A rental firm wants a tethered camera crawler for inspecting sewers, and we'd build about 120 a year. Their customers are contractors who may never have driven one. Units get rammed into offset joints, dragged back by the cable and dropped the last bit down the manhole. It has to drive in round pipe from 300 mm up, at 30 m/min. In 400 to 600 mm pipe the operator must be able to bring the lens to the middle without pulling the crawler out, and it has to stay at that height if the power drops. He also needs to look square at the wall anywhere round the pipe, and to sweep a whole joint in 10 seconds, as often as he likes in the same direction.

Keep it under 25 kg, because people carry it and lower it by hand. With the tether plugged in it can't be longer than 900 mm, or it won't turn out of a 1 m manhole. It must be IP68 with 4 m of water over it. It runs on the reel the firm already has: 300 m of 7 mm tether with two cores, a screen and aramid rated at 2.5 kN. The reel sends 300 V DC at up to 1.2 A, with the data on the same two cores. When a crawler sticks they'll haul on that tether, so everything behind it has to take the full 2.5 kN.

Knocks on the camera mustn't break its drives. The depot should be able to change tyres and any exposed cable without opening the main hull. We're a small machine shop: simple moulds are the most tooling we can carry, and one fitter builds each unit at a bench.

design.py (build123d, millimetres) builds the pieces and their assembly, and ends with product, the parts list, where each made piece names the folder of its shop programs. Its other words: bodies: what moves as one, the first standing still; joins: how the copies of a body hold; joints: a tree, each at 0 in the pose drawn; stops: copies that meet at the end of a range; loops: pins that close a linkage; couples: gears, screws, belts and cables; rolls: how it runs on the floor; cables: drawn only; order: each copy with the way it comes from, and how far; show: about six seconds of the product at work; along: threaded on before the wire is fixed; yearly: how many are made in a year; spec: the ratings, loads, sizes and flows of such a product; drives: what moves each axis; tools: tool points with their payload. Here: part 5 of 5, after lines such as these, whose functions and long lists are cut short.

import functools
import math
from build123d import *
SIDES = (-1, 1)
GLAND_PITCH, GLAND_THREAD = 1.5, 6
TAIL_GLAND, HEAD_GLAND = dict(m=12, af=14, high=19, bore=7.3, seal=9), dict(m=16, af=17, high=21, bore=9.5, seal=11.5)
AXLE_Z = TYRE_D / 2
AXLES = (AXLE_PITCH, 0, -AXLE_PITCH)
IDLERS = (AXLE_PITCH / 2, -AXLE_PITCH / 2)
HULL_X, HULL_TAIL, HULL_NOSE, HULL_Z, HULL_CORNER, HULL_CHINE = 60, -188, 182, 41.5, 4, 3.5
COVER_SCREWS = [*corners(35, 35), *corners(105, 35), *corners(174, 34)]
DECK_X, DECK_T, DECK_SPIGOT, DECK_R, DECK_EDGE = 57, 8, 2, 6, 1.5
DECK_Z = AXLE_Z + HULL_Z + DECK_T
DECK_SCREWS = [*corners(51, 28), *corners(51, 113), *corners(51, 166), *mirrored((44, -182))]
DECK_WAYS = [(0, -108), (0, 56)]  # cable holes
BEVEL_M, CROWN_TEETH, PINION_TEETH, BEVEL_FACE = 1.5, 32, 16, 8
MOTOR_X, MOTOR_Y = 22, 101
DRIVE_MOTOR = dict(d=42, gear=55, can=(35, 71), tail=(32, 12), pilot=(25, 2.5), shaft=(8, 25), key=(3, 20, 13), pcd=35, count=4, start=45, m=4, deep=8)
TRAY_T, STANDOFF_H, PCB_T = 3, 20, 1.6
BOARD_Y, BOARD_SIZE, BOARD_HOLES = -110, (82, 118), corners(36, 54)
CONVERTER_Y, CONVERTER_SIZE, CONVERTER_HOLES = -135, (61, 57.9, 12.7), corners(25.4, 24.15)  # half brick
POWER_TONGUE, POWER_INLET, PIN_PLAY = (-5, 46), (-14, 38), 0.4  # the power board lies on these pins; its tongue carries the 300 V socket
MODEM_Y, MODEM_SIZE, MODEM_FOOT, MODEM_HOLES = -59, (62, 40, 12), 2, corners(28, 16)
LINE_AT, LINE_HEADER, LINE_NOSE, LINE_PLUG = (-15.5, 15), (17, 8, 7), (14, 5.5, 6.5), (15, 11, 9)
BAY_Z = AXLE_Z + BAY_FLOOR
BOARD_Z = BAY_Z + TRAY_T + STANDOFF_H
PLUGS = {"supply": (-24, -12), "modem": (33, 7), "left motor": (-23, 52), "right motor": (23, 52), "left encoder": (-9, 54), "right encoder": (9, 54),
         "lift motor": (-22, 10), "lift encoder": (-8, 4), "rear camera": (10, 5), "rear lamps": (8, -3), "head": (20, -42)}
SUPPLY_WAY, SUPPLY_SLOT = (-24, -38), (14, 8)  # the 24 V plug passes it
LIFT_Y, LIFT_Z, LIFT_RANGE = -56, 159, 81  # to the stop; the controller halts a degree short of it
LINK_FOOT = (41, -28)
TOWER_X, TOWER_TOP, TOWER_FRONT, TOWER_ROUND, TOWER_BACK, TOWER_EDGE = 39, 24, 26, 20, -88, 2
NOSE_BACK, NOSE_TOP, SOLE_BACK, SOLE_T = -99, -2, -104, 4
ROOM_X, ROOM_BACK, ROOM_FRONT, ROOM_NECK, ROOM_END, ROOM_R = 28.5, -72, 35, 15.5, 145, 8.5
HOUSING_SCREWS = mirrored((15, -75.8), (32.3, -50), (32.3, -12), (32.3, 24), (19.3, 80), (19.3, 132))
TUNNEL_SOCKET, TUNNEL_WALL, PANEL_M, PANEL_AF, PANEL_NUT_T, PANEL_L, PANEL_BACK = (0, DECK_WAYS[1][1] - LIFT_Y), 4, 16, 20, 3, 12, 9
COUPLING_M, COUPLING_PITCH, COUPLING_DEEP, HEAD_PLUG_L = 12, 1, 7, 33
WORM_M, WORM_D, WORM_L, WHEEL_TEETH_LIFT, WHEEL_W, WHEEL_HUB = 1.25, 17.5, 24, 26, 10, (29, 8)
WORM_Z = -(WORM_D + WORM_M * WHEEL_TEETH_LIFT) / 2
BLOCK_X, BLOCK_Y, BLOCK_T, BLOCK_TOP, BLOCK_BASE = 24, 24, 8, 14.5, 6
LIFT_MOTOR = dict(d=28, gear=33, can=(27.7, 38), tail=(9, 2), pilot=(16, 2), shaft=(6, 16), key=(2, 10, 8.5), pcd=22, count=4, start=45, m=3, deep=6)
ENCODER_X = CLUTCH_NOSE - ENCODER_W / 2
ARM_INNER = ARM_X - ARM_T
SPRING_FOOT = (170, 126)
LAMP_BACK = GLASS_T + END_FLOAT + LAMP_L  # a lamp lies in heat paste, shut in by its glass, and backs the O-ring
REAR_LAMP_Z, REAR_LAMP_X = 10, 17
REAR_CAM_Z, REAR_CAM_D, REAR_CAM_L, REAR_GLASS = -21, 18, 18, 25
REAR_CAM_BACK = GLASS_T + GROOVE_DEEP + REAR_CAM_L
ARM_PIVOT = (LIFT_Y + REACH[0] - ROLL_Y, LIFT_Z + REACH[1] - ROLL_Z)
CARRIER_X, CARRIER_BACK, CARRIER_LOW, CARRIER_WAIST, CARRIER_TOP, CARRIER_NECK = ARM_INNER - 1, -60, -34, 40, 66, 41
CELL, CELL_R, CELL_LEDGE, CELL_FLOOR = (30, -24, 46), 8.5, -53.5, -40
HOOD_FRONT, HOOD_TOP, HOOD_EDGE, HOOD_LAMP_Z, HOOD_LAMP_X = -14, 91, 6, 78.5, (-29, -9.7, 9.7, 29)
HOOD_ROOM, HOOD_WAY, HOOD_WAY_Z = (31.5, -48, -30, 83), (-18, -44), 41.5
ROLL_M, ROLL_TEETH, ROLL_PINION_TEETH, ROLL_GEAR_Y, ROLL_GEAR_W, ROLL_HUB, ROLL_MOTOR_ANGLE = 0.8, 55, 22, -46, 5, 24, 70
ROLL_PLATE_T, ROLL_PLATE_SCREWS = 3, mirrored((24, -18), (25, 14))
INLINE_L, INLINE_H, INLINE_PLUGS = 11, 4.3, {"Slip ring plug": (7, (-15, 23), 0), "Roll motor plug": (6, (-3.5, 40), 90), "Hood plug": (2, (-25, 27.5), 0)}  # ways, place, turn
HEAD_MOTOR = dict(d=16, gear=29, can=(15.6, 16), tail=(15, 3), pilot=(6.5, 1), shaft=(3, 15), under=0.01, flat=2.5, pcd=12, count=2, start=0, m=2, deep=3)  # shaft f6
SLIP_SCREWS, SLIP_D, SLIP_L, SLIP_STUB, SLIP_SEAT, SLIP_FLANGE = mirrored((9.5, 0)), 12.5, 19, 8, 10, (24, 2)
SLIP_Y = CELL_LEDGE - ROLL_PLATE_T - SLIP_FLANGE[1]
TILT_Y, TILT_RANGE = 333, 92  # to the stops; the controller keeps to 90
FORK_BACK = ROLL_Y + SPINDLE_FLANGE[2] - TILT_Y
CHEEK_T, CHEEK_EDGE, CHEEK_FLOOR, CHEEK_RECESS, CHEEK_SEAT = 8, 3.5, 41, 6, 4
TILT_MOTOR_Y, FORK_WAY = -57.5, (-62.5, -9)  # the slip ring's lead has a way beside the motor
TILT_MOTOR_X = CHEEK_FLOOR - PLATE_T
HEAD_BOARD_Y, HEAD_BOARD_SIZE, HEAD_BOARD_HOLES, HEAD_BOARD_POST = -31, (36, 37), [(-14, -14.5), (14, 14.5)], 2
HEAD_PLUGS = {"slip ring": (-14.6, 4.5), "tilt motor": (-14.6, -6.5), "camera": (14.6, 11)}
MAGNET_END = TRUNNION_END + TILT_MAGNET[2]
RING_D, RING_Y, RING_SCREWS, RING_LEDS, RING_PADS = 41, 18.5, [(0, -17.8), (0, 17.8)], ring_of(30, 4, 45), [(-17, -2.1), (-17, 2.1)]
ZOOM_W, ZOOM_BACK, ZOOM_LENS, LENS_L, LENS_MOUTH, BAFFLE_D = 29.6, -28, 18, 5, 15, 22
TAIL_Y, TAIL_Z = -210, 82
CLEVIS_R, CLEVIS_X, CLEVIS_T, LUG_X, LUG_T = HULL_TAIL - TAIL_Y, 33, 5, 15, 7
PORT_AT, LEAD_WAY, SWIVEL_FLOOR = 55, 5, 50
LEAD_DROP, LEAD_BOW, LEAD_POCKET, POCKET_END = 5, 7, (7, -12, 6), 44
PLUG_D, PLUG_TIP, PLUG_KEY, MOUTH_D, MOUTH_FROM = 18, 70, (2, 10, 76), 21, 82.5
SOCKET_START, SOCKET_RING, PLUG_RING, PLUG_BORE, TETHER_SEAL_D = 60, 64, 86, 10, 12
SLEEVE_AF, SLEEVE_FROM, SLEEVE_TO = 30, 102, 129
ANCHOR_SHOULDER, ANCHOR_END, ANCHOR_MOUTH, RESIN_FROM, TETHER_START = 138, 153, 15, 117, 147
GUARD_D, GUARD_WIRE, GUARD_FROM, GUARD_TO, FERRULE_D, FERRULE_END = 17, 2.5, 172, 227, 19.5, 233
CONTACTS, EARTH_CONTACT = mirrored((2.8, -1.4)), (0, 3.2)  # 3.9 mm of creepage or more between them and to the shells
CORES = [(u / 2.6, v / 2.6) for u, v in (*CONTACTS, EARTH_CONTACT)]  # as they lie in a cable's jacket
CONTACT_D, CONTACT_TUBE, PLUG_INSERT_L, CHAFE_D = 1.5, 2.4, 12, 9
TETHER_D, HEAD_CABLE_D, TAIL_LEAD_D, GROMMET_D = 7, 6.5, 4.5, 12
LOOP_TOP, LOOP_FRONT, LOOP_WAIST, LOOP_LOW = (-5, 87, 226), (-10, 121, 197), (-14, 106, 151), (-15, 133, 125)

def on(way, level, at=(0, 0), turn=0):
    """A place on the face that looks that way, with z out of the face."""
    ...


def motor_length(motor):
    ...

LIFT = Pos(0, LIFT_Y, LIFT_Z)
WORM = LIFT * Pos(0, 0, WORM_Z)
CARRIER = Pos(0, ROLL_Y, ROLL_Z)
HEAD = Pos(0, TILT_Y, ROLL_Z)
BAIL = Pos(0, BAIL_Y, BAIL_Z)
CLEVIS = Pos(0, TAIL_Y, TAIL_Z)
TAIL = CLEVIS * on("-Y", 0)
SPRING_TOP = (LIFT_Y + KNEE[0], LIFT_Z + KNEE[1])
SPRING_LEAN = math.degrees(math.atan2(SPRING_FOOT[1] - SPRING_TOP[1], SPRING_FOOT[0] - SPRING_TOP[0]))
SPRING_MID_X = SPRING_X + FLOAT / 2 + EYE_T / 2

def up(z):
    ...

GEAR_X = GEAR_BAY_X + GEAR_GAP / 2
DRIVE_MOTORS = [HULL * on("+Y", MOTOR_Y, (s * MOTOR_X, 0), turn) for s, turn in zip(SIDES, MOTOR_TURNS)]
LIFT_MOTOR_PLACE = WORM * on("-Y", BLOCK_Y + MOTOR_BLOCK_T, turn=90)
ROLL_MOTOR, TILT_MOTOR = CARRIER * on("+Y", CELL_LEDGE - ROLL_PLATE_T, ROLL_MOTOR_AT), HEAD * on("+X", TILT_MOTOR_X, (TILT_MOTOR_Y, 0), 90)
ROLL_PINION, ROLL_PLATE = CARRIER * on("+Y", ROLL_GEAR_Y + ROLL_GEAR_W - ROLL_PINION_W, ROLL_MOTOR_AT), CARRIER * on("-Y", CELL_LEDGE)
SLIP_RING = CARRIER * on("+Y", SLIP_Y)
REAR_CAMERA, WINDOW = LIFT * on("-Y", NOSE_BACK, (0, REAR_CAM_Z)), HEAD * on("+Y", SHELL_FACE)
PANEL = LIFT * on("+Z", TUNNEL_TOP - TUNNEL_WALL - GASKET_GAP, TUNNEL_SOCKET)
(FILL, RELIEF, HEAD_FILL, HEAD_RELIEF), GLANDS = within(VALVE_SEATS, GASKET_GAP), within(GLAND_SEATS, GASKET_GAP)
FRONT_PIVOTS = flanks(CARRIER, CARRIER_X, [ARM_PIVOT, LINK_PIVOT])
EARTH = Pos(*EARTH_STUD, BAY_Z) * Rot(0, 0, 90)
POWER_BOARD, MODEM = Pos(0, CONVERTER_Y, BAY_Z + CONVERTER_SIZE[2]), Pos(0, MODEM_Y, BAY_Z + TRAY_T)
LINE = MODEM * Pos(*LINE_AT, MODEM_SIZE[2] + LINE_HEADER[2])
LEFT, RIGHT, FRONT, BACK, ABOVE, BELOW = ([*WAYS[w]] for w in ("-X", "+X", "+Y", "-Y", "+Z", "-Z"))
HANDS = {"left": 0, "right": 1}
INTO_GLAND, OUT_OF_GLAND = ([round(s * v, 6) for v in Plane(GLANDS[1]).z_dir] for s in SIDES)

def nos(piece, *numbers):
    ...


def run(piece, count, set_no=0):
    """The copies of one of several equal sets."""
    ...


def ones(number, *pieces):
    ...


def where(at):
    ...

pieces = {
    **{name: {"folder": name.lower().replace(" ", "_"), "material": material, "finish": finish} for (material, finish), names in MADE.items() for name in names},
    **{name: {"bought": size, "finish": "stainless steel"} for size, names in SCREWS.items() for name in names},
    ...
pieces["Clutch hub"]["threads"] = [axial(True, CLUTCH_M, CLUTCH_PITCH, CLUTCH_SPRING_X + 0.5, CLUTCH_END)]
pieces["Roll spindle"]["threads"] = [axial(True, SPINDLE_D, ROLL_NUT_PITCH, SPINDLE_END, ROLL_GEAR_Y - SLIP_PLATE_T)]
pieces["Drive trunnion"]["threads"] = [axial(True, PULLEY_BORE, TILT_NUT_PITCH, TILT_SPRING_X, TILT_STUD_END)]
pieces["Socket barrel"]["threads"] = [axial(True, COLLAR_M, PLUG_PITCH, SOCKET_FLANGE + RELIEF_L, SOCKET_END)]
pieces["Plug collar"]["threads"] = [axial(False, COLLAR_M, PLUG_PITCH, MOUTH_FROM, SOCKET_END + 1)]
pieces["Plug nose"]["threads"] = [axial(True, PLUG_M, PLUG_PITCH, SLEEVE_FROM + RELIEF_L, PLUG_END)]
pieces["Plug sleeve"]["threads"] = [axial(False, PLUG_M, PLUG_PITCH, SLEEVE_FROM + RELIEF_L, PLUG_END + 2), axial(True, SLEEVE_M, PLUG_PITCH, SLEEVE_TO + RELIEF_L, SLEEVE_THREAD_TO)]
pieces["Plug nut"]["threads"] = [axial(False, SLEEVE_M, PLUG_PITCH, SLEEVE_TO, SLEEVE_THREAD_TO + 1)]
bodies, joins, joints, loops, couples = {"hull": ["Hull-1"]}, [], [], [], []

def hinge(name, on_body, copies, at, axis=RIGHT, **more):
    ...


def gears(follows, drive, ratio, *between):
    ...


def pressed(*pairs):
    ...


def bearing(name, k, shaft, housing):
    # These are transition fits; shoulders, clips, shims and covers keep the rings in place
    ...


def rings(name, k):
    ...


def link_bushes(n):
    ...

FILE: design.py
def axle_of(side, row):
    return f"Axle-{2 * side + row}" if row else f"Drive axle-{side + 1}"


def wheel_of(side, row):
    """Hub, tyre, disc, the disc's screws, washer and bolt."""
    if row == 1:
        return [*ones(side + 1, "Middle hub", "Middle tyre", "Middle disc"), *run("Middle disc screw", 3, side), f"Wheel washer-{5 + side}", f"Middle bolt-{side + 1}"]
    k = 2 * side + row // 2
    return [*ones(k + 1, "Wheel hub", "Tyre", "Wheel disc"), *run("Disc screw", 4, k), *ones(k + 1, "Wheel washer", "Wheel bolt")]


# Each motor turns its front axle through the bevel pair; two idlers carry the drive to the middle and rear axles.
for hand, side in HANDS.items():
    s, n, train = SIDES[side], side + 1, [f"{hand} {name}" for name in ("drive", "front idler", "middle wheel", "rear idler", "rear wheel")]
    for row, y in enumerate(AXLES):
        k = 3 * side + row + 1
        bevel = ones(n, "Bevel wheel", "Bevel set screw") if row == 0 else []
        hinge(train[2 * row], "hull", [axle_of(side, row), *ones(k, "Axle gear", "Hull bearing inner ring", "Cover bearing inner ring"), *bevel, *wheel_of(side, row)], (s * GEAR_X, y, AXLE_Z), LEFT)
        bearing("Hull bearing", k, axle_of(side, row), "Hull-1")
        pressed((f"Cover bearing inner ring-{k}", axle_of(side, row)))
        pressed(wheel_of(side, row)[:2])  # the tyre is stretched over the knurl, between flange and disc
        pressed(*[(seal, f"Side cover-{n}") for seal in ones(k, "Inner axle seal", "Outer axle seal")])
    for row, y in enumerate(IDLERS):
        k = 2 * side + row + 1
        hinge(train[2 * row + 1], "hull", ones(k, "Idler gear", "Idler bearing outer ring"), (s * GEAR_X, y, AXLE_Z), LEFT)
        bearing("Idler bearing", k, f"Idler pin-{k}", f"Idler gear-{k}")
        pressed((f"Idler pin-{k}", "Hull-1"))  # m6 in H7, shut in by the cover
        gears(train[2 * row + 1], train[2 * row], -1, f"Idler gear-{k}", f"Axle gear-{3 * side + row + 1}")
        gears(train[2 * row + 2], train[2 * row + 1], -1, f"Axle gear-{3 * side + row + 2}", f"Idler gear-{k}")
    hinge(f"{hand} motor", "hull", ones(n, "Drive motor shaft", "Pinion key", "Bevel pinion", "Pinion bearing inner ring"), where(DRIVE_MOTORS[side]), FRONT)
    bearing("Pinion bearing", n, f"Bevel pinion-{n}", "Motor bulkhead-1")
    pressed((f"Bulkhead dowel-{n}", "Hull-1"))
    gears(f"{hand} motor", train[0], -s * CROWN_TEETH / PINION_TEETH, f"Bevel pinion-{n}", f"Bevel wheel-{n}")

# The worm turns the shaft with both arms; the lower links keep the carrier level.
# The clutch nut is set against a torque gauge, with the faces greased, and holds by its patch.
ARMS = ["Left arm-1", "Right arm-1"]
hinge("lift", "hull", [*ARMS, *ones(1, "Lift shaft", "Worm wheel", "Clutch hub", "Clutch key", "Clutch set screw", "Clutch plate", "Clutch nut", "Encoder ring", "Encoder set screw", "Cross bar", "Cable fender"),
                       *[c for n in (1, 2) for c in ones(n, "Lift bearing inner ring", "Disc spring", "Lift spacer", "Lift circlip", "Arm key", "Clamp screw", "Cross bar screw", "Fender screw")],
                       *run("Spring spacer", 2), *nos("Pivot bush", 1, 3)], where(LIFT), range=[0, LIFT_RANGE])
joins.append(["Cable fender-1", "Cross bar-1", "clamp"])
hinge("worm", "hull", [*ones(1, "Worm", "Worm key", "Lift motor shaft"), *run("Worm bearing inner ring", 2)], where(WORM), FRONT)
gears("worm", "lift", -WHEEL_TEETH_LIFT, "Worm-1", "Worm wheel-1")
pressed(*[(inner_ring, "Worm-1") for inner_ring in run("Worm bearing inner ring", 2)])
hinge("carrier", "lift", [*ones(1, "Carrier", "Carrier lid", "Lid O-ring", "Lamp hood", "Hood O-ring", "Hood bezel", "Roll seal", "Head motor", "Roll plate", "Slip ring stator", *INLINE_PLUGS),
                          *run("Roll plate screw", 4), *run("Valve gasket", 2, 1), *ones(2, "Fill valve", "Valve cap", "Relief valve"),
                          *run("Lid screw", 6), *run("Hood rear screw", 3), *run("Hood side screw", 2), *run("Hood bezel screw", 4), *run("Carrier pivot", 4), "Head cable gasket-2", "Head gland-1", "Head gland seal-1",
                          *[c for k in range(3, 7) for c in ones(k, "Lamp", "Lamp O-ring", "Lamp glass")],
                          *[c for k in (1, 2) for c in ones(k, "Roll bearing outer ring", "Roll motor screw", "Slip ring screw")]], where(CARRIER * Pos(0, *ARM_PIVOT)))
for hand, side in HANDS.items():
    n, x = side + 1, SIDES[side] * SPRING_MID_X
    hinge(f"{hand} link", "hull", [f"Lower link-{n}", *link_bushes(n)], where(LIFT * Pos(SIDES[side] * ARM_INNER, *LINK_FOOT)))
    loops.append({"between": [f"{hand} link", "carrier"], "at": where(FRONT_PIVOTS[2 * side + 1]), "axis": RIGHT})
    hinge(f"{hand} spring", "lift", [f"Gas spring tube-{n}"], (x, *SPRING_TOP))
    bodies[f"{hand} rod"] = [f"Gas spring rod-{n}"]
    joints.append({"name": f"{hand} rod", "type": "slide", "on": f"{hand} spring", "moves": f"{hand} rod", "at": [x, *SPRING_FOOT],
                   "axis": [0, math.cos(math.radians(SPRING_LEAN)), math.sin(math.radians(SPRING_LEAN))]})
    loops.append({"between": [f"{hand} rod", "hull"], "at": [x, *SPRING_FOOT], "axis": RIGHT})
    bearing("Lift bearing", n, "Lift shaft-1", "Lift housing-1")
    pressed((f"Lift seal-{n}", "Lift housing-1"), (f"Pivot bush-{2 * n - 1}", ARMS[side]), *[(bush, f"Lower link-{n}") for bush in link_bushes(n)])
    joins.append([ARMS[side], "Lift shaft-1", "clamp"])

# The fork rolls on the carrier, and the camera tilts in the fork.
# Both clutch nuts are set against a torque gauge and hold by their patches; the keyed plates keep the slipping off them.
hinge("head roll", "carrier", [*ones(1, "Fork", "Fork O-ring", "Roll spindle", "Roll gear", "Roll spacer", "Roll clutch plate", "Roll disc spring", "Roll nut", "Slip ring rotor", "Rotor sleeve"),
                          *ones(1, "Head board", "Tilt belt", "Motor plate", "Outrigger", "Outrigger bearing outer ring"), *run("Outrigger screw", 2),
                          "Head motor-2", *run("Spindle screw", 4), *run("Cheek screw", 12), *run("Head motor screw", 2), *run("Plate washer", 2), *run("Plate screw", 2), *run("Tilt stop pin", 2),
                          *[c for n in (1, 2) for c in ones(n, "Roll bearing inner ring", "Cheek cover", "Cheek O-ring", "Tilt bearing outer ring", "Tilt seal", "Head board screw")]], where(CARRIER), FRONT)
hinge("roll motor", "carrier", ones(1, "Head motor shaft", "Roll pinion", "Roll set screw"), where(ROLL_MOTOR), FRONT)
gears("roll motor", "head roll", -ROLL_TEETH / ROLL_PINION_TEETH, "Roll pinion-1", "Roll gear-1")
TILT_CLUTCH = ones(1, "Tilt pulley", "Tilt clutch plate", "Tilt disc spring", "Tilt nut")
hinge("tilt", "head roll", [*ones(1, "Camera shell", "Zoom camera", "Lamp ring", "Lens baffle", "Window O-ring", "Window glass", "Window bezel", "Cable trunnion", "Lead sleeve", "Tilt magnet", "Drive trunnion"),
                       *TILT_CLUTCH, *run("Window screw", 4), *[c for n in (1, 2) for c in ones(n, "Tilt bearing inner ring", "Trunnion O-ring", "Trunnion set screw", "Lamp ring screw")]],
      where(HEAD), range=[-TILT_RANGE, TILT_RANGE])
hinge("tilt motor", "head roll", ["Head motor shaft-2", "Motor pulley-1", "Motor pulley set screw-1", "Outrigger bearing inner ring-1"], where(TILT_MOTOR))
# The outrigger's bearing floats: its inner ring slides on to the f6 shaft by hand, so that no thrust reaches the gearhead.
pressed(("Outrigger bearing outer ring-1", "Outrigger-1"))
couples.append({"follows": "tilt motor", "drive": "tilt", "between": ["Motor pulley-1", "Tilt pulley-1"], "belt": "Tilt belt-1"})
pressed(("Roll seal-1", "Carrier-1"), ("Lead sleeve-1", "Cable trunnion-1"), ("Tail grommet-1", "Tail clevis-1"), ("Chafe sleeve-1", "Plug nut-1"))
pressed(("Rotor sleeve-1", "Slip ring rotor-1"), ("Rotor sleeve-1", "Roll spindle-1"), ("Line plug-1", "Modem-1"))
pressed(("Spring guard-1", "Plug nut-1"))  # it is twisted in, and grips as it springs open
joins.append(["Guard ferrule-1", "Spring guard-1", "crimp"])
for n, pin in ((1, "Cable trunnion-1"), (2, "Drive trunnion-1")):
    bearing("Roll bearing", n, "Roll spindle-1", "Carrier-1")
    pressed((f"Tilt bearing inner ring-{n}", pin))
    pressed((f"Tilt seal-{n}", "Fork-1"), (f"Tilt stop pin-{n}", "Fork-1"), (f"Bail bush-{n}", f"Bail bar-{n}"), (f"Bail stop pin-{n}", f"Bail bar-{n}"), (f"Swivel pin-{n}", "Tail clevis-1"))
    joins.append([f"Bail bar-{n}", "Bail bow-1", "weld"])  # TIG fillets along the lap
# The rear camera and the in-line sockets are set in silicone; the tilt's magnet, the plug's key and, on a keyed gauge, the contact inserts in epoxy. The poured resins bond to their shells.
joins += [["Rear camera-1", "Lift housing-1", "glue"], ["Socket insert-1", "Socket barrel-1", "glue"], ["Plug insert-1", "Plug nose-1", "glue"]]
joins += [["Swivel potting-1", "Tail swivel-1", "glue"], ["Plug potting-1", "Anchor cone-1", "glue"], ["Nose potting-1", "Plug nose-1", "glue"], ["Plug key-1", "Plug nose-1", "glue"]]
joins += [[plug, "Roll plate-1", "glue"] for plug in ones(1, *INLINE_PLUGS)]
joins += [["Tilt magnet-1", "Cable trunnion-1", "glue"], ["Converter-1", "Power board-1", "solder"]]

BAIL_RANGE, SWIVEL_RANGE = 175.2, 91.5
PINS, SOCKETS = ["Socket insert-1", *run("Contact pin", 2), "Earth pin-1"], ["Plug insert-1", *run("Contact socket", 3)]
pressed(*[(contact, insert[0]) for insert in (PINS, SOCKETS) for contact in insert[1:]])
PLUG_PARTS = [*ones(1, "Plug nose", "Plug key", "Nose potting", "Plug O-ring", "Nose O-ring", "Plug collar", "Anchor cone", "Plug sleeve", "Plug potting", "Tether seal", "Plug nut", "Spring guard", "Guard ferrule", "Chafe sleeve"), *SOCKETS]
hinge("bail", "hull", ["Bail bow-1", *run("Bail bar", 2), *run("Bail stop pin", 2), *run("Bail bush", 2)], where(BAIL), LEFT, range=[0, BAIL_RANGE], holds_by="hand")
hinge("swivel", "hull", [*ones(1, "Tail swivel", "Swivel potting", "Potting plug", "Socket barrel", "Socket O-ring"), *PINS, *run("Socket screw", 4), *PLUG_PARTS],
      where(CLEVIS), LEFT, range=[0, SWIVEL_RANGE], after={"bail": 90}, holds_by="hand")
stops = [{"joint": "lift", "at": 0, "between": ["Carrier pivot-2", "Side rail-1"]}, {"joint": "lift", "at": LIFT_RANGE, "between": ["Clutch hub-1", "Worm block-1"]},
         *[{"joint": "tilt", "at": s * TILT_RANGE, "between": ["Cable trunnion-1", pin]} for s, pin in zip(SIDES, run("Tilt stop pin", 2))],
         {"joint": "bail", "at": 0, "between": ["Bail stop pin-1", "Side cover-1"]}, {"joint": "bail", "at": BAIL_RANGE, "between": ["Bail stop pin-1", "Side rail-1"]},
         {"joint": "swivel", "at": 0, "between": ["Tail swivel-1", "Tail clevis-1"]}, {"joint": "swivel", "at": SWIVEL_RANGE, "between": ["Tail swivel-1", "Deck-1"]}]


# ---------------------------------------------------------------- order of assembly
def put(copies, way=None, travel=40):
    copies = [copies] if isinstance(copies, str) else copies
    return {"put": copies, "from": way, "travel": travel} if way else {"put": copies}


def in_turn(way, *things, travel=40):
    return [put(copies, way, travel) for copies in things]


def steer(copies, *path):
    return {"put": [copies] if isinstance(copies, str) else copies, "path": [[*p] for p in path]}


def poured(copy):
    return {"put": [copy], "in_place": "poured"}


def group(name, first, *steps):
    return {"group": name, "steps": [put(first), *steps]}


def outward(side):
    return (LEFT, RIGHT)[side]


def glazed(way, first, last):
    return in_turn(way, *[nos(piece, *range(first, last + 1)) for piece in ("Lamp", "Lamp O-ring", "Lamp glass")])


def gear_side(side):
    out, inward, n, s = outward(side), outward(1 - side), side + 1, SIDES[side]
    steps = []
    for row in range(3):
        k = 3 * side + row + 1
        steps += [group(f"axle {k}", axle_of(side, row), *in_turn(inward, f"Axle gear-{k}", rings("Hull bearing", k)), put(rings("Cover bearing", k), out)), put(f"@axle {k}", out, 50)]
    steps += [steer(f"Bevel wheel-{n}", (-s * 15, 0, 0), (0, 0, 80)), put(f"Bevel set screw-{n}", ABOVE)]
    for k in (2 * side + 1, 2 * side + 2):
        steps += [group(f"idler {k}", f"Idler gear-{k}", put(rings("Idler bearing", k), out)), *in_turn(out, f"Idler pin-{k}", f"Idler shim-{k}", f"@idler {k}", f"Idler shim-{k + 4}")]
    return [*steps, *in_turn(out, f"Side O-ring-{n}", f"Side cover-{n}", run("Cover screw", len(COVER_SCREWS), side), run("Inner axle seal", 3, side), run("Outer axle seal", 3, side))]


def motor_unit(n):
    """The pinion is pressed in while a tube backs the inner ring through the empty pilot bore; the motor's keyed shaft then slides into it."""
    motor = group(f"drive motor {n}", ones(n, "Drive motor", "Drive motor shaft"), put(f"Pinion key-{n}", outward(2 - n)))
    return [*in_turn(FRONT, rings("Pinion bearing", n), f"Bevel pinion-{n}"), motor, put(f"@drive motor {n}", BACK), put(run("Drive motor screw", 4, n - 1), FRONT)]


def wheel_steps(side, row):
    hub, rubber, disc, *screws, washer, bolt = wheel_of(side, row)
    return [group(f"wheel {side}{row}", hub, *in_turn(outward(side), rubber, disc, screws, travel=60)), *in_turn(outward(side), f"@wheel {side}{row}", washer, bolt, travel=50)]


def both(steps):
    return [step for side in HANDS.values() for step in steps(side, side + 1, outward(side))]


order = [
    put("Hull-1"), *gear_side(0), *gear_side(1),
    group("motors", "Motor bulkhead-1", *motor_unit(1), *motor_unit(2)), steer("@motors", (0, -12, 0), (0, 0, 90)),
    *in_turn(ABOVE, run("Bulkhead dowel", 2), run("Bulkhead screw", 3), run("Toe screw", 2), travel=80),

    # The tail and its lead go in while the hull is open and the gland can be reached.
    *in_turn(BACK, run("Valve gasket", 2), ["Fill valve-1", "Relief valve-1"], "Valve cap-1", "Tail clevis-1", run("Clevis screw", 4), "Tail grommet-1"),
    group("socket", "Socket barrel-1", *in_turn(FRONT, "Socket O-ring-1", PINS)),
    group("swivel", "Tail swivel-1", *in_turn(BACK, "@socket", run("Socket screw", 4)), poured("Swivel potting-1"), put("Potting plug-1", BELOW)),
    put("@swivel", BACK, 50), *both(lambda side, n, out: [put(f"Swivel pin-{n}", out, 15)]),
    # The modem's lead is plugged into the power board before the main board covers both.
    group("converter", "Converter-1", put("Power board-1", ABOVE)),
    *in_turn(ABOVE, "Board tray-1", "@converter", run("Converter screw", 4), "Modem-1", run("Modem screw", 4), travel=80), steer("Earth tag-1", (0, 0, 4), (0, -8, 0), (0, 0, 80)),
    *in_turn(ABOVE, "Earth washer-1", "Earth screw-1", run("Standoff", 4), "Main board-1", run("Board screw", 4), travel=80),
    # The tail lead's bare end passes grommet and gland. Only then are its cores screwed into the line plug, which goes in from above.
    *[steer(copies, (0, 8, 0), (0, 0, 50)) for copies in ("Gland gasket-1", ["Cable gland-1", "Tail gland seal-1"])], put("Line plug-1", ABOVE, 60),

    group("worm", "Worm-1", put(rings("Worm bearing", 1), BACK), put(rings("Worm bearing", 2), FRONT)),
    group("lift motor", ones(1, "Lift motor", "Lift motor shaft"), put("Worm key-1", ABOVE), *in_turn(BACK, "Motor block-1", run("Lift motor screw", 4))),
    group("worm drive", "Worm block-1", *in_turn(BACK, "@worm", "Bearing keeper-1", run("Keeper screw", 2), travel=60), *in_turn(FRONT, "@lift motor", run("Motor block screw", 2))),
    group("clutch", "Clutch hub-1", *in_turn(RIGHT, "Worm wheel-1", "Clutch plate-1", *run("Disc spring", 2), "Clutch nut-1")),
    group("tower", "Lift housing-1", *in_turn(BELOW, "@clutch", "Encoder ring-1", travel=70),
          group("shaft", "Lift shaft-1", put("Clutch key-1", FRONT)), put("@shaft", RIGHT, 120),
          *both(lambda side, n, out: in_turn(out, f"Lift spacer-{n}", rings("Lift bearing", n), f"Lift circlip-{n}", f"Lift seal-{n}")),
          put(["Clutch set screw-1", "Encoder set screw-1"], BELOW, 50), put(run("Arm key", 2), FRONT, 8),
          *glazed(BACK, 1, 2), *in_turn(BACK, "Rear camera-1", "Rear camera O-ring-1", "Rear camera glass-1", ["Rear lamp bezel-1", "Rear camera bezel-1"], run("Rear bezel screw", 8)),
          *in_turn(BELOW, "Head cable gasket-1", "Head socket-1", travel=60), put("Head socket nut-1", ABOVE), put("Housing O-ring-1", BELOW)),
    group("deck", "Deck-1", *in_turn(ABOVE, run("Deck dowel", 4), "@worm drive"), put(run("Block screw", 4), BELOW),
          *in_turn(ABOVE, "Encoder reader-1", run("Reader screw", 2), "@tower"), put(run("Housing screw", len(HOUSING_SCREWS)), BELOW)),
    # The deck's five leads are plugged in while it is held 100 mm up and 40 back; their slack folds in as it comes down.
    *in_turn(ABOVE, "Deck O-ring-1", "@deck", run("Deck screw", len(DECK_SCREWS)), "Spring bracket-1", run("Bracket screw", 2)),

    group("camera", "Camera shell-1", *in_turn(FRONT, "Zoom camera-1", "Lamp ring-1", run("Lamp ring screw", 2), travel=70)),
    # Each tilt bearing is pressed on to its bare trunnion, which stands on the anvil.
    group("cable trunnion", "Cable trunnion-1", *in_turn(RIGHT, rings("Tilt bearing", 1), "Trunnion O-ring-1"), put("Tilt magnet-1", LEFT)),
    group("drive trunnion", "Drive trunnion-1", *in_turn(LEFT, rings("Tilt bearing", 2), "Trunnion O-ring-2"), *in_turn(RIGHT, *TILT_CLUTCH)),
    group("tilt motor", ones(2, "Head motor", "Head motor shaft"), *in_turn(RIGHT, "Motor plate-1", run("Head motor screw", 2), "Motor pulley-1"), put("Motor pulley set screw-1", ABOVE),
          group("outrigger", "Outrigger-1", put(rings("Outrigger bearing", 1), LEFT)), put("@outrigger", RIGHT), put(run("Outrigger screw", 2), LEFT, 70)),
    group("fork", "Fork-1", *both(lambda side, n, out: in_turn(out, f"Tilt seal-{n}")), put(run("Tilt stop pin", 2), LEFT),
          *in_turn(BACK, "Fork O-ring-1", "Roll spindle-1"), put(run("Spindle screw", 4), BACK, 70)),
    group("roll drive", "Roll plate-1", *in_turn(BACK, ones(1, "Head motor", "Head motor shaft"), ones(1, "Slip ring stator", "Slip ring rotor"), run("Slip ring screw", 2), ones(1, *INLINE_PLUGS)),
          *in_turn(FRONT, run("Roll motor screw", 2), "Roll pinion-1", "Rotor sleeve-1"), put("Roll set screw-1", RIGHT)),
    # The head cable comes with its gland and plugs on; the plugs pass the lid's 14.5 mm hole one by one.
    group("lid", "Carrier lid-1", *in_turn(OUT_OF_GLAND, "Head cable gasket-2", ["Head gland-1", "Head gland seal-1"]), put("Lid O-ring-1", FRONT)),
    group("hood", "Lamp hood-1", *glazed(FRONT, 3, 6), *in_turn(FRONT, "Hood bezel-1", run("Hood bezel screw", 4)), put("Hood O-ring-1", BELOW)),
    group("carrier", "Carrier-1", *in_turn(RIGHT, run("Valve gasket", 2, 1), ["Fill valve-2", "Relief valve-2"], "Valve cap-2"),
          put(rings("Roll bearing", 1), BACK), *in_turn(FRONT, "Roll spacer-1", rings("Roll bearing", 2), "Roll seal-1", "@fork", travel=70),
          # The slip ring's lead is drawn out through the tilt motor's empty bore.
          *in_turn(BACK, "Roll gear-1", "Roll clutch plate-1", "Roll disc spring-1", "Roll nut-1", "@roll drive", run("Roll plate screw", 4), travel=70),
          # The camera's plug passes the bare trunnion, and the slit sleeve follows.
          put("@camera", FRONT, 80), *in_turn(LEFT, "@cable trunnion", "Lead sleeve-1", "Head board-1", run("Head board screw", 2)),
          # The tilt motor is drawn back against its belt, and only then screwed down.
          *in_turn(RIGHT, "@tilt motor", "Tilt belt-1", "@drive trunnion", run("Plate washer", 2), run("Plate screw", 2), travel=70),
          *in_turn(FRONT, run("Trunnion set screw", 2), "Lens baffle-1", "Window O-ring-1", "Window glass-1", "Window bezel-1", run("Window screw", 4)),
          *both(lambda side, n, out: in_turn(out, f"Cheek O-ring-{n}", f"Cheek cover-{n}", run("Cheek screw", 6, side))),
          *in_turn(ABOVE, "@hood", run("Hood rear screw", 3) + run("Hood side screw", 2)), *in_turn(BACK, "@lid", run("Lid screw", 6), travel=60)),

    *both(lambda side, n, out: [group(f"arm {n}", ARMS[side], put(f"Pivot bush-{2 * n - 1}", outward(1 - side))),
                                group(f"link {n}", f"Lower link-{n}", put(link_bushes(n), outward(1 - side))), put(f"Link sleeve-{n}", out)]),
    group("cross bar", "Cross bar-1", put("Cable fender-1", RIGHT, 80), put(run("Fender screw", 2), ABOVE),
          *both(lambda side, n, out: in_turn(out, ones(n, "Gas spring tube", "Gas spring rod"), f"Spring spacer-{n}"))),
    put("@cross bar", ABOVE, 80), *both(lambda side, n, out: [put(f"Spring pivot-{n}", out), *in_turn(out, f"@arm {n}", f"Cross bar screw-{n}"), put(f"Clamp screw-{n}", ABOVE)]),
    steer("@carrier", (0, 0, 4), (0, 130, 0)), put("Head plug-1", ABOVE),
    *both(lambda side, n, out: in_turn(out, f"Carrier pivot-{2 * n - 1}", f"@link {n}", f"Carrier pivot-{2 * n}", f"Pivot washer-{n}", f"Link screw-{n}")),

    *both(lambda side, n, out: in_turn(out, f"Side rail-{n}", run("Rail screw", 3, side))),
    # All the plug's parts are strung on the tether. The anchor is cast first, on its own; the cores' slack then lies in the nose, and the sleeve turns round the held anchor.
    group("anchor", "Anchor cone-1", poured("Plug potting-1")),
    group("plug", "Plug nose-1", *in_turn(FRONT, "Plug O-ring-1", SOCKETS), put("Plug key-1", RIGHT), poured("Nose potting-1"), *in_turn(BACK, "Plug collar-1", "Nose O-ring-1", "@anchor"),
          *in_turn(BACK, "Plug sleeve-1", "Tether seal-1", "Plug nut-1", "Spring guard-1", "Guard ferrule-1", travel=60), put("Chafe sleeve-1", BACK, 100)), put("@plug", BACK),
    group("bail", "Bail bow-1", put(run("Bail bar", 2), ABOVE), *both(lambda side, n, out: [put(f"Bail stop pin-{n}", out), *in_turn(outward(1 - side), f"Bail bush-{n}", f"Bail sleeve-{n}")])),
    put("@bail", ABOVE, 120), *both(lambda side, n, out: in_turn(out, f"Bail washer-{n}", f"Bail screw-{n}")),
    *[step for side in HANDS.values() for row in range(3) for step in wheel_steps(side, row)],
]


# ---------------------------------------------------------------- electrics
# 300 V DC, 1.2 A, from the reel's isolated and fused supply on the tether's two cores, which also carry the data. The reel's stop button cuts this supply and with it every drive.
#   Tether > plug > socket > tail lead > line plug > modem, which takes the data off > power board > converter. The tether's screen is the earth: by the third contact to both shells and the hull's earth screw.
# 24 V, 12.5 A, from the converter, which limits at 15 A, through the supply plug. Each branch has a fuse on the main board that this current opens:
#   left and right drive motors, 3.8 A each, fuses 7 A: two DRV8145 half bridges (46 A, 0.035 ohm together when hot) and a motor plug each; they brake by shorting the motors
#     they chop at 10 A, which at stall takes 3.5 A from this rail and leaves 1.7 W (46 K) in each; the controller lets a motor take 5 A from the rail at most
#   lift motor, 0.4 A, limited to 0.64 A by its DRV8871 in place of a fuse: lift motor plug; the worm holds the lift
#   rear lamps, 0.25 A, fuse 0.5 A, and hood lamps, 0.5 A, fuse 1 A: a MOSFET each that is fully on at 2.5 V, by the rear lamp plug and the head cable
#   modem, 0.13 A, fuse 0.5 A, with the controller's serial line and both video pairs: modem plug
# 12 V, 2 A, from a short-circuit-proof step-down module on the main board:
#   rear camera, 0.1 A: rear camera plug
#   roll motor, 0.15 A, limited to 0.32 A: DRV8871 on the main board, head cable
#   head board, 0.8 A, fuse 1 A, by head cable and slip ring: tilt motor (DRV8871, limited to 0.32 A), lamp ring (MOSFET), zoom camera
# 5 V, 1 A, from a second module: the encoders of both drives, on their own plugs, and of the roll, fuse 0.25 A, by the head cable
# 3.3 V from the 5 V: controller, pressure sensor, inclinometer, and the lift's encoder on its own plug
# 3.3 V on the head board: its controller, the tilt encoder, the tilt's Hall sensor, the head's own pressure sensor, and a gravity sensor.
#   After a power cut or a slip of a clutch, gravity gives the roll's angle and the magnet the tilt's: no drive is run against a stop.
# The head socket is potted, so hull and head hold their 0.5 bar apart, each under its own relief valve, and the head cable is changed with the hull shut.
# It uses 14 of its 17 cores, and ends in the carrier in three keyed plugs.
def lead(d, *points, finish="black rubber"):
    """Each point is a body, a place and the way that the cable runs there."""
    return {"d": d, "finish": finish, "through": [[body, [round(v, 2) for v in at], [*way]] for body, at, way in points]}


def pair(d, across, *points):
    """A red and a black wire side by side."""
    return [lead(d, *[(body, Vector(at) + Vector(across) * s * d * 0.55, way) for body, at, way in points], finish=finish) for s, finish in zip(SIDES, ("red plastic", "black plastic"))]


def via(body, frame, *points):
    return [(body, where(frame * Pos(*at)), way) for at, way in points]


def in_hull(*points):
    return via("hull", up(0), *points)


def cores(way, drop, apart, together):
    """Plus, minus and earth, from their contacts into the cable's jacket."""
    return [lead(1.4, *via("swivel", TAIL, *[((*contact, z), way) for z in apart], *[((u, v - drop, z), way) for z in together]), finish=f"{colour} plastic")
            for contact, (u, v), colour in zip([*CONTACTS, EARTH_CONTACT], CORES, ("red", "black", "green and yellow"))]


def socket(name, high):
    u, v = PLUGS[name]
    return u, BOARD_Y + v, BOARD_Z + PCB_T + high


def arch(start, end, top):
    """Up from one place, over, and down to the other."""
    across = (Vector(end) - Vector(start)) * 0.5
    r, way = math.hypot(across.X, across.Y), [across.X, across.Y, 0]
    rise = [((*start[:2], top - r), ABOVE)] if top - r > start[2] + 1 else []
    return in_hull((start, ABOVE), *rise, ((start[0] + across.X, start[1] + across.Y, top), way), ((*end[:2], top - r), BELOW), (end, BELOW))


def span(start, end, top, r):
    """Up from one place, level, and down to the other."""
    way = Vector(end[0] - start[0], end[1] - start[1]).normalized()
    return in_hull((start, ABOVE), ((*start[:2], top - r), ABOVE), (Vector(*start[:2], top) + way * r, way), (Vector(*end[:2], top) - way * r, way), ((*end[:2], top - r), BELOW), (end, BELOW))


def from_above(name, high, z, r):
    """Along the hull at height z from the front, and down into a socket."""
    x, y, top = socket(name, high)
    return in_hull(((x, y + r, z), BACK), ((x, y, z - r), BELOW), ((x, y, top), BELOW))


def down_deck(x, y, name, r=9, reach=-68):
    """Through the deck, forward round a service loop, and back into a socket."""
    y, under, end_x = DECK_WAYS[0][1] + y, DECK_Z - DECK_T - DECK_SPIGOT, PLUGS[name][0]
    return [*in_hull(((x, y, DECK_Z + 6), BELOW), ((x, y, under), BELOW), ((x, y + r, under - r), FRONT), ((x, reach, under - r), FRONT),
                     ((x, reach + r, under - 2 * r), BELOW), (((x + end_x) / 2, reach, under - 3 * r), BACK)), *from_above(name, 5, under - 3 * r, r)]


def inline_end(name, end):
    """Where a lead meets an in-line plug, and its way there: 1 is the head cable's end, -1 the other."""
    _, at, turn = INLINE_PLUGS[name]
    return "carrier", where(ROLL_PLATE * on("+Z", ROLL_PLATE_T + INLINE_H / 2, at, turn) * Pos(0, end * INLINE_L / 2, 0)), RIGHT if turn else BELOW


def from_gland(x, z):
    """A core from the end of the head cable's jacket into the lid's chamber."""
    end = Vector(JACKET_END) + (x, -z / 2, z / 2)
    return [("carrier", end, INTO_GLAND), ("carrier", end + (0, 7, 2.5 + z / 2), FRONT)]


def stator_lead(k, s):
    """From the plug to its place k in the upper or lower row on the slip ring's end face."""
    (body, at, way), x, r = inline_end("Slip ring plug", -1), 1.1 * k, 4.4 - 0.6 * s
    return lead(0.9, (body, Vector(at) + (1.25 * k, s / 2, 0), way), *via("carrier", CARRIER, ((x, SLIP_Y - r, 4.4), [0.4, 0, -1]), ((x + 1, SLIP_Y, 0.6 * s), FRONT)),
                finish="red plastic" if s > 0 else "black plastic")


def tilt_coil(off, r=15, curl=6.5):
    """From the head board, a loose turn round the tilt axis that winds and unwinds like a clock spring, and into the trunnion; off is toward its middle."""
    x, start = -MAGNET_END - curl, off - HEAD_PLUGS["camera"][1]
    return [*via("head roll", HEAD, ((BOARD_X, HEAD_BOARD_Y + 18.5, start), FRONT), ((BOARD_X - 1, r + start - off, start), FRONT), ((BOARD_X - 2, r - off, 0), ABOVE),
                 ((x, 2, 2 * curl - off), BACK), ((x, -curl, 2 * curl - off), BACK), ((x, off - 2 * curl, curl), BELOW), ((x, -curl, off), FRONT)),
            *via("tilt", HEAD, ((-MAGNET_END, 0, off), RIGHT))]


MOTOR_END, LEAD_Z, JACKET_END = MOTOR_Y - motor_length(DRIVE_MOTOR), TAIL_Z - LEAD_DROP, where(GLANDS[1] * up(-GLAND_THREAD))
BOARD_X, RISER_Y = -CHEEK_FLOOR - HEAD_BOARD_POST - PCB_T - 1.8, DECK_WAYS[1][1]
HEAD_SOCKET = socket("head", 6)
cables = [
    *cores(BACK, 0, (PLUG_TIP + PLUG_INSERT_L, SLEEVE_FROM), (RESIN_FROM, TETHER_START)), *cores(FRONT, LEAD_DROP, [SOCKET_START], [SWIVEL_FLOOR]),
    lead(TETHER_D, *via("swivel", TAIL, ((0, 0, TETHER_START), BACK), ((0, 0, FERRULE_END), BACK), ((0, TETHER_D / 2 - TAIL_Z, FERRULE_END + 160), BACK)), finish="#e8561e plastic"),
    lead(TAIL_LEAD_D, *via("swivel", TAIL, ((0, -LEAD_DROP, SWIVEL_FLOOR), FRONT), ((0, -LEAD_DROP, POCKET_END), FRONT), ((0, LEAD_BOW - LEAD_DROP, (POCKET_END - CLEVIS_R) / 2), FRONT)),
         *in_hull(((0, HULL_TAIL, LEAD_Z), FRONT), (where(GLANDS[0] * up(TAIL_GLAND["high"])), FRONT)),
         *via("hull", LINE * up(LINE_PLUG[2]), ((0, -60, 17), FRONT), ((0, -15, 17), FRONT), ((0, 0, 2), BELOW), ((0, 0, 0), BELOW))),
    lead(3, *via("hull", MODEM, ((18, -MODEM_SIZE[1] / 2, 9), BACK)), *via("hull", POWER_BOARD, *[((x, POWER_INLET[1], PCB_T + 2.2), LEFT) for x in (4, POWER_TONGUE[0])])),
    lead(2, *via("hull", MODEM, ((20, MODEM_SIZE[1] / 2, 4), FRONT)), *via("hull", EARTH, ((11, 16, 6), FRONT), ((19, 8, 3.5), RIGHT), ((11, 0, 1.6), BACK)), finish="green and yellow plastic"),
    lead(4, *arch((SUPPLY_WAY[0], BOARD_Y + SUPPLY_WAY[1], BAY_Z + CONVERTER_SIZE[2] + PCB_T), socket("supply", 11), 91), finish="red plastic"),
    lead(4, *span(where(MODEM * Pos(14, LINE_AT[1], MODEM_SIZE[2])), socket("modem", 6), 90, 14)),
    *[lead(4, *arch((SIDES[side] * MOTOR_X, MOTOR_END + 7, AXLE_Z + 16), socket(f"{hand} motor", 11), 98), finish="red plastic") for hand, side in HANDS.items()],
    *[lead(2.5, *arch((SIDES[side] * 10, MOTOR_END + 6, AXLE_Z + 10.6), socket(f"{hand} encoder", 6), 91)) for hand, side in HANDS.items()],
    *pair(1.5, RIGHT, *via("hull", LIFT_MOTOR_PLACE, ((0, 0, -motor_length(LIFT_MOTOR)), FRONT)),
         *in_hull(((-6.5, RISER_Y - 2, DECK_Z + 5), BELOW), ((-6.5, RISER_Y - 2, DECK_Z - 5), BELOW), ((-8, RISER_Y - 12, 102), BACK)), *from_above("lift motor", 7, 102, 12)),
    lead(3, *via("hull", LIFT, ((ENCODER_X - 5, 0, WORM_Z), [-1, -1, 0]), *[((-(BLOCK_X + ROOM_X) / 2, y, WORM_Z), BACK) for y in (-14, -25)]), *down_deck(-6, 3, "lift encoder")),
    lead(3, *via("hull", LIFT, ((0, NOSE_BACK + REAR_CAM_BACK, REAR_CAM_Z), FRONT), ((0, ROOM_BACK + 5, REAR_CAM_Z), FRONT)), *down_deck(0, -2, "rear camera")),
    *[wire for s in SIDES for wire in pair(1.2, RIGHT, *via("hull", LIFT, ((s * REAR_LAMP_X, TOWER_BACK + LAMP_BACK, REAR_LAMP_Z), FRONT), ((s * REAR_LAMP_X, ROOM_BACK + 3, REAR_LAMP_Z), FRONT), ((s * 14, ROOM_BACK + 13, 0), BELOW)),
           *down_deck(s * 5.5, -4, "rear lamps"))],
    lead(HEAD_CABLE_D, *in_hull((HEAD_SOCKET, ABOVE), ((*HEAD_SOCKET[:2], 77), ABOVE), ((HEAD_SOCKET[0], HEAD_SOCKET[1] + 22, 99), FRONT), ((0, RISER_Y - 22, 99), FRONT),
                                ((0, RISER_Y, 121), ABOVE), (where(PANEL * up(-PANEL_BACK)), ABOVE))),
    lead(HEAD_CABLE_D, *via("hull", PANEL, ((0, 0, PANEL_L + HEAD_PLUG_L), ABOVE)), *via("lift", up(0), (LOOP_TOP, [-0.15, 1, 0]), (LOOP_FRONT, BELOW)),
         *via("carrier", up(0), (LOOP_WAIST, BELOW), (LOOP_LOW, FRONT), (where(GLANDS[1] * up(HEAD_GLAND["high"])), INTO_GLAND), (JACKET_END, INTO_GLAND)), finish="#12a5c4 plastic"),
    lead(2, *from_gland(-0.5, 2), *via("carrier", ROLL_PLATE, ((-15.5, 40.3, 11.6), FRONT)), inline_end("Roll motor plug", 1)),
    lead(2, inline_end("Roll motor plug", -1), *via("carrier", ROLL_MOTOR, ((0, -9.2, -10), BACK), ((0, -9.2, -35), BACK), ((0, -8.6, 1.5 - motor_length(HEAD_MOTOR)), BACK))),
    *pair(1, RIGHT, *from_gland(1.5, 0.8), inline_end("Slip ring plug", 1)),
    *[stator_lead(k - 2.5, s) for k in range(6) for s in SIDES],
    *pair(0.8, FRONT, *from_gland(-2, 0), *via("carrier", ROLL_PLATE, ((-21, 37, 7), LEFT)), inline_end("Hood plug", 1)),
    *pair(0.8, RIGHT, inline_end("Hood plug", -1), *via("carrier", ROLL_PLATE, ((-24, 19, 8.2), BACK), ((-24, 22, 11.2), ABOVE), ((-22, 37, 11.2), ABOVE), ((HOOD_WAY[0], HOOD_WAY_Z, 3), FRONT)),
          *via("carrier", CARRIER, ((HOOD_WAY[0], HOOD_WAY[1] - 4, HOOD_WAY_Z), FRONT), ((*HOOD_WAY, CELL[2]), ABOVE), ((*HOOD_WAY, CARRIER_TOP + 4), ABOVE),
                   ((HOOD_LAMP_X[0] - 1, -33, HOOD_LAMP_Z), FRONT), ((HOOD_LAMP_X[0] - 1, HOOD_FRONT - LAMP_BACK, HOOD_LAMP_Z), FRONT))),
    *[wire for a, b in zip(HOOD_LAMP_X, HOOD_LAMP_X[1:]) for wire in pair(1, ABOVE, *via("carrier", CARRIER, ((a + 1, HOOD_FRONT - LAMP_BACK, HOOD_LAMP_Z), BACK), ((a + 1, -31, HOOD_LAMP_Z), BACK), (((a + b) / 2, -39.7, HOOD_LAMP_Z), RIGHT),
                     ((b - 1, -31, HOOD_LAMP_Z), FRONT), ((b - 1, HOOD_FRONT - LAMP_BACK, HOOD_LAMP_Z), FRONT)))],
    *pair(1.5, ABOVE, *via("head roll", SLIP_RING, ((0, 0, SLIP_L + 8), FRONT)),
         *via("head roll", HEAD, ((0, FORK_BACK - 2, 0), FRONT), ((-2, FORK_BACK + 7, -5), [-0.6, 1, -1]), ((-12, *FORK_WAY), LEFT), ((-38, *FORK_WAY), LEFT),
              ((BOARD_X, HEAD_BOARD_Y - 18.5, -HEAD_PLUGS["slip ring"][1]), FRONT))),
    lead(3, *via("head roll", HEAD, ((TILT_MOTOR_X - motor_length(HEAD_MOTOR), TILT_MOTOR_Y, 4), LEFT), ((-36, TILT_MOTOR_Y - 2, 5), LEFT), ((BOARD_X, HEAD_BOARD_Y - 18.5, -HEAD_PLUGS["tilt motor"][1]), FRONT))),

    lead(2, *tilt_coil(0), *via("tilt", HEAD, ((-ZOOM_W / 2, 0, 0), RIGHT))),
    *[lead(1, *tilt_coil(-v), *via("tilt", HEAD, ((u - 4.5, 0, -v), RIGHT), ((u, 4.5, -v), FRONT), ((u, RING_Y, -v), FRONT)), finish=finish)
      for (u, v), finish in zip(RING_PADS, ("red plastic", "black plastic"))],
]

product = {
    "name": "Six-wheel sewer inspection crawler",
    "yearly": 120,
    "pieces": pieces, "bodies": bodies, "joins": joins, "joints": joints, "stops": stops, "loops": loops, "couples": couples, "order": order, "cables": cables,
    "rolls": {"along": FRONT, "wheels": [["left drive", "Tyre-1"], ["left rear wheel", "Tyre-2"], ["right drive", "Tyre-3"], ["right rear wheel", "Tyre-4"]]},
    "drives": [
        *[{"joint": f"{hand} drive", "by": ones(side + 1, "Drive motor", "Drive motor shaft"), "rated": 5, "peak": 13.4, "speed": 603} for hand, side in HANDS.items()],
        {"joint": "lift", "by": ones(1, "Lift motor", "Lift motor shaft"), "rated": 10, "peak": 16, "speed": 6.9},
        {"joint": "head roll", "by": ones(1, "Head motor", "Head motor shaft"), "rated": 0.55, "peak": 1.1, "speed": 48},
        {"joint": "tilt", "by": ones(2, "Head motor", "Head motor shaft"), "rated": 0.55, "peak": 1.1, "speed": 46.7},
    ],
    "tools": [{"on": "Window glass-1", "at": where(WINDOW), "payload_kg": 0}],
    "show": [
        {"light": True, "seconds": 0.4},
        {"move": {"roll": 250}, "seconds": 1.3},
        {"move": {"lift": 70}, "seconds": 1.5},
        {"move": {"tilt": 70}, "seconds": 0.8},
        {"move": {"head roll": 360}, "seconds": 1.6, "steady": True},
        {"move": {"tilt": 0, "lift": 0}, "seconds": 1.3},
    ],
    "spec": {
        "grams": 20400,
        "volts": 300, "watts": 340, "ip": 68,
        "loads": [{"on": "Plug sleeve-1", "newtons": 2500, "way": BACK, "at": where(TAIL * up(SLEEVE_TO))}, {"in": "Hull-1", "bar": 1}],  # the tether's rating; the relief valve's
    },
}
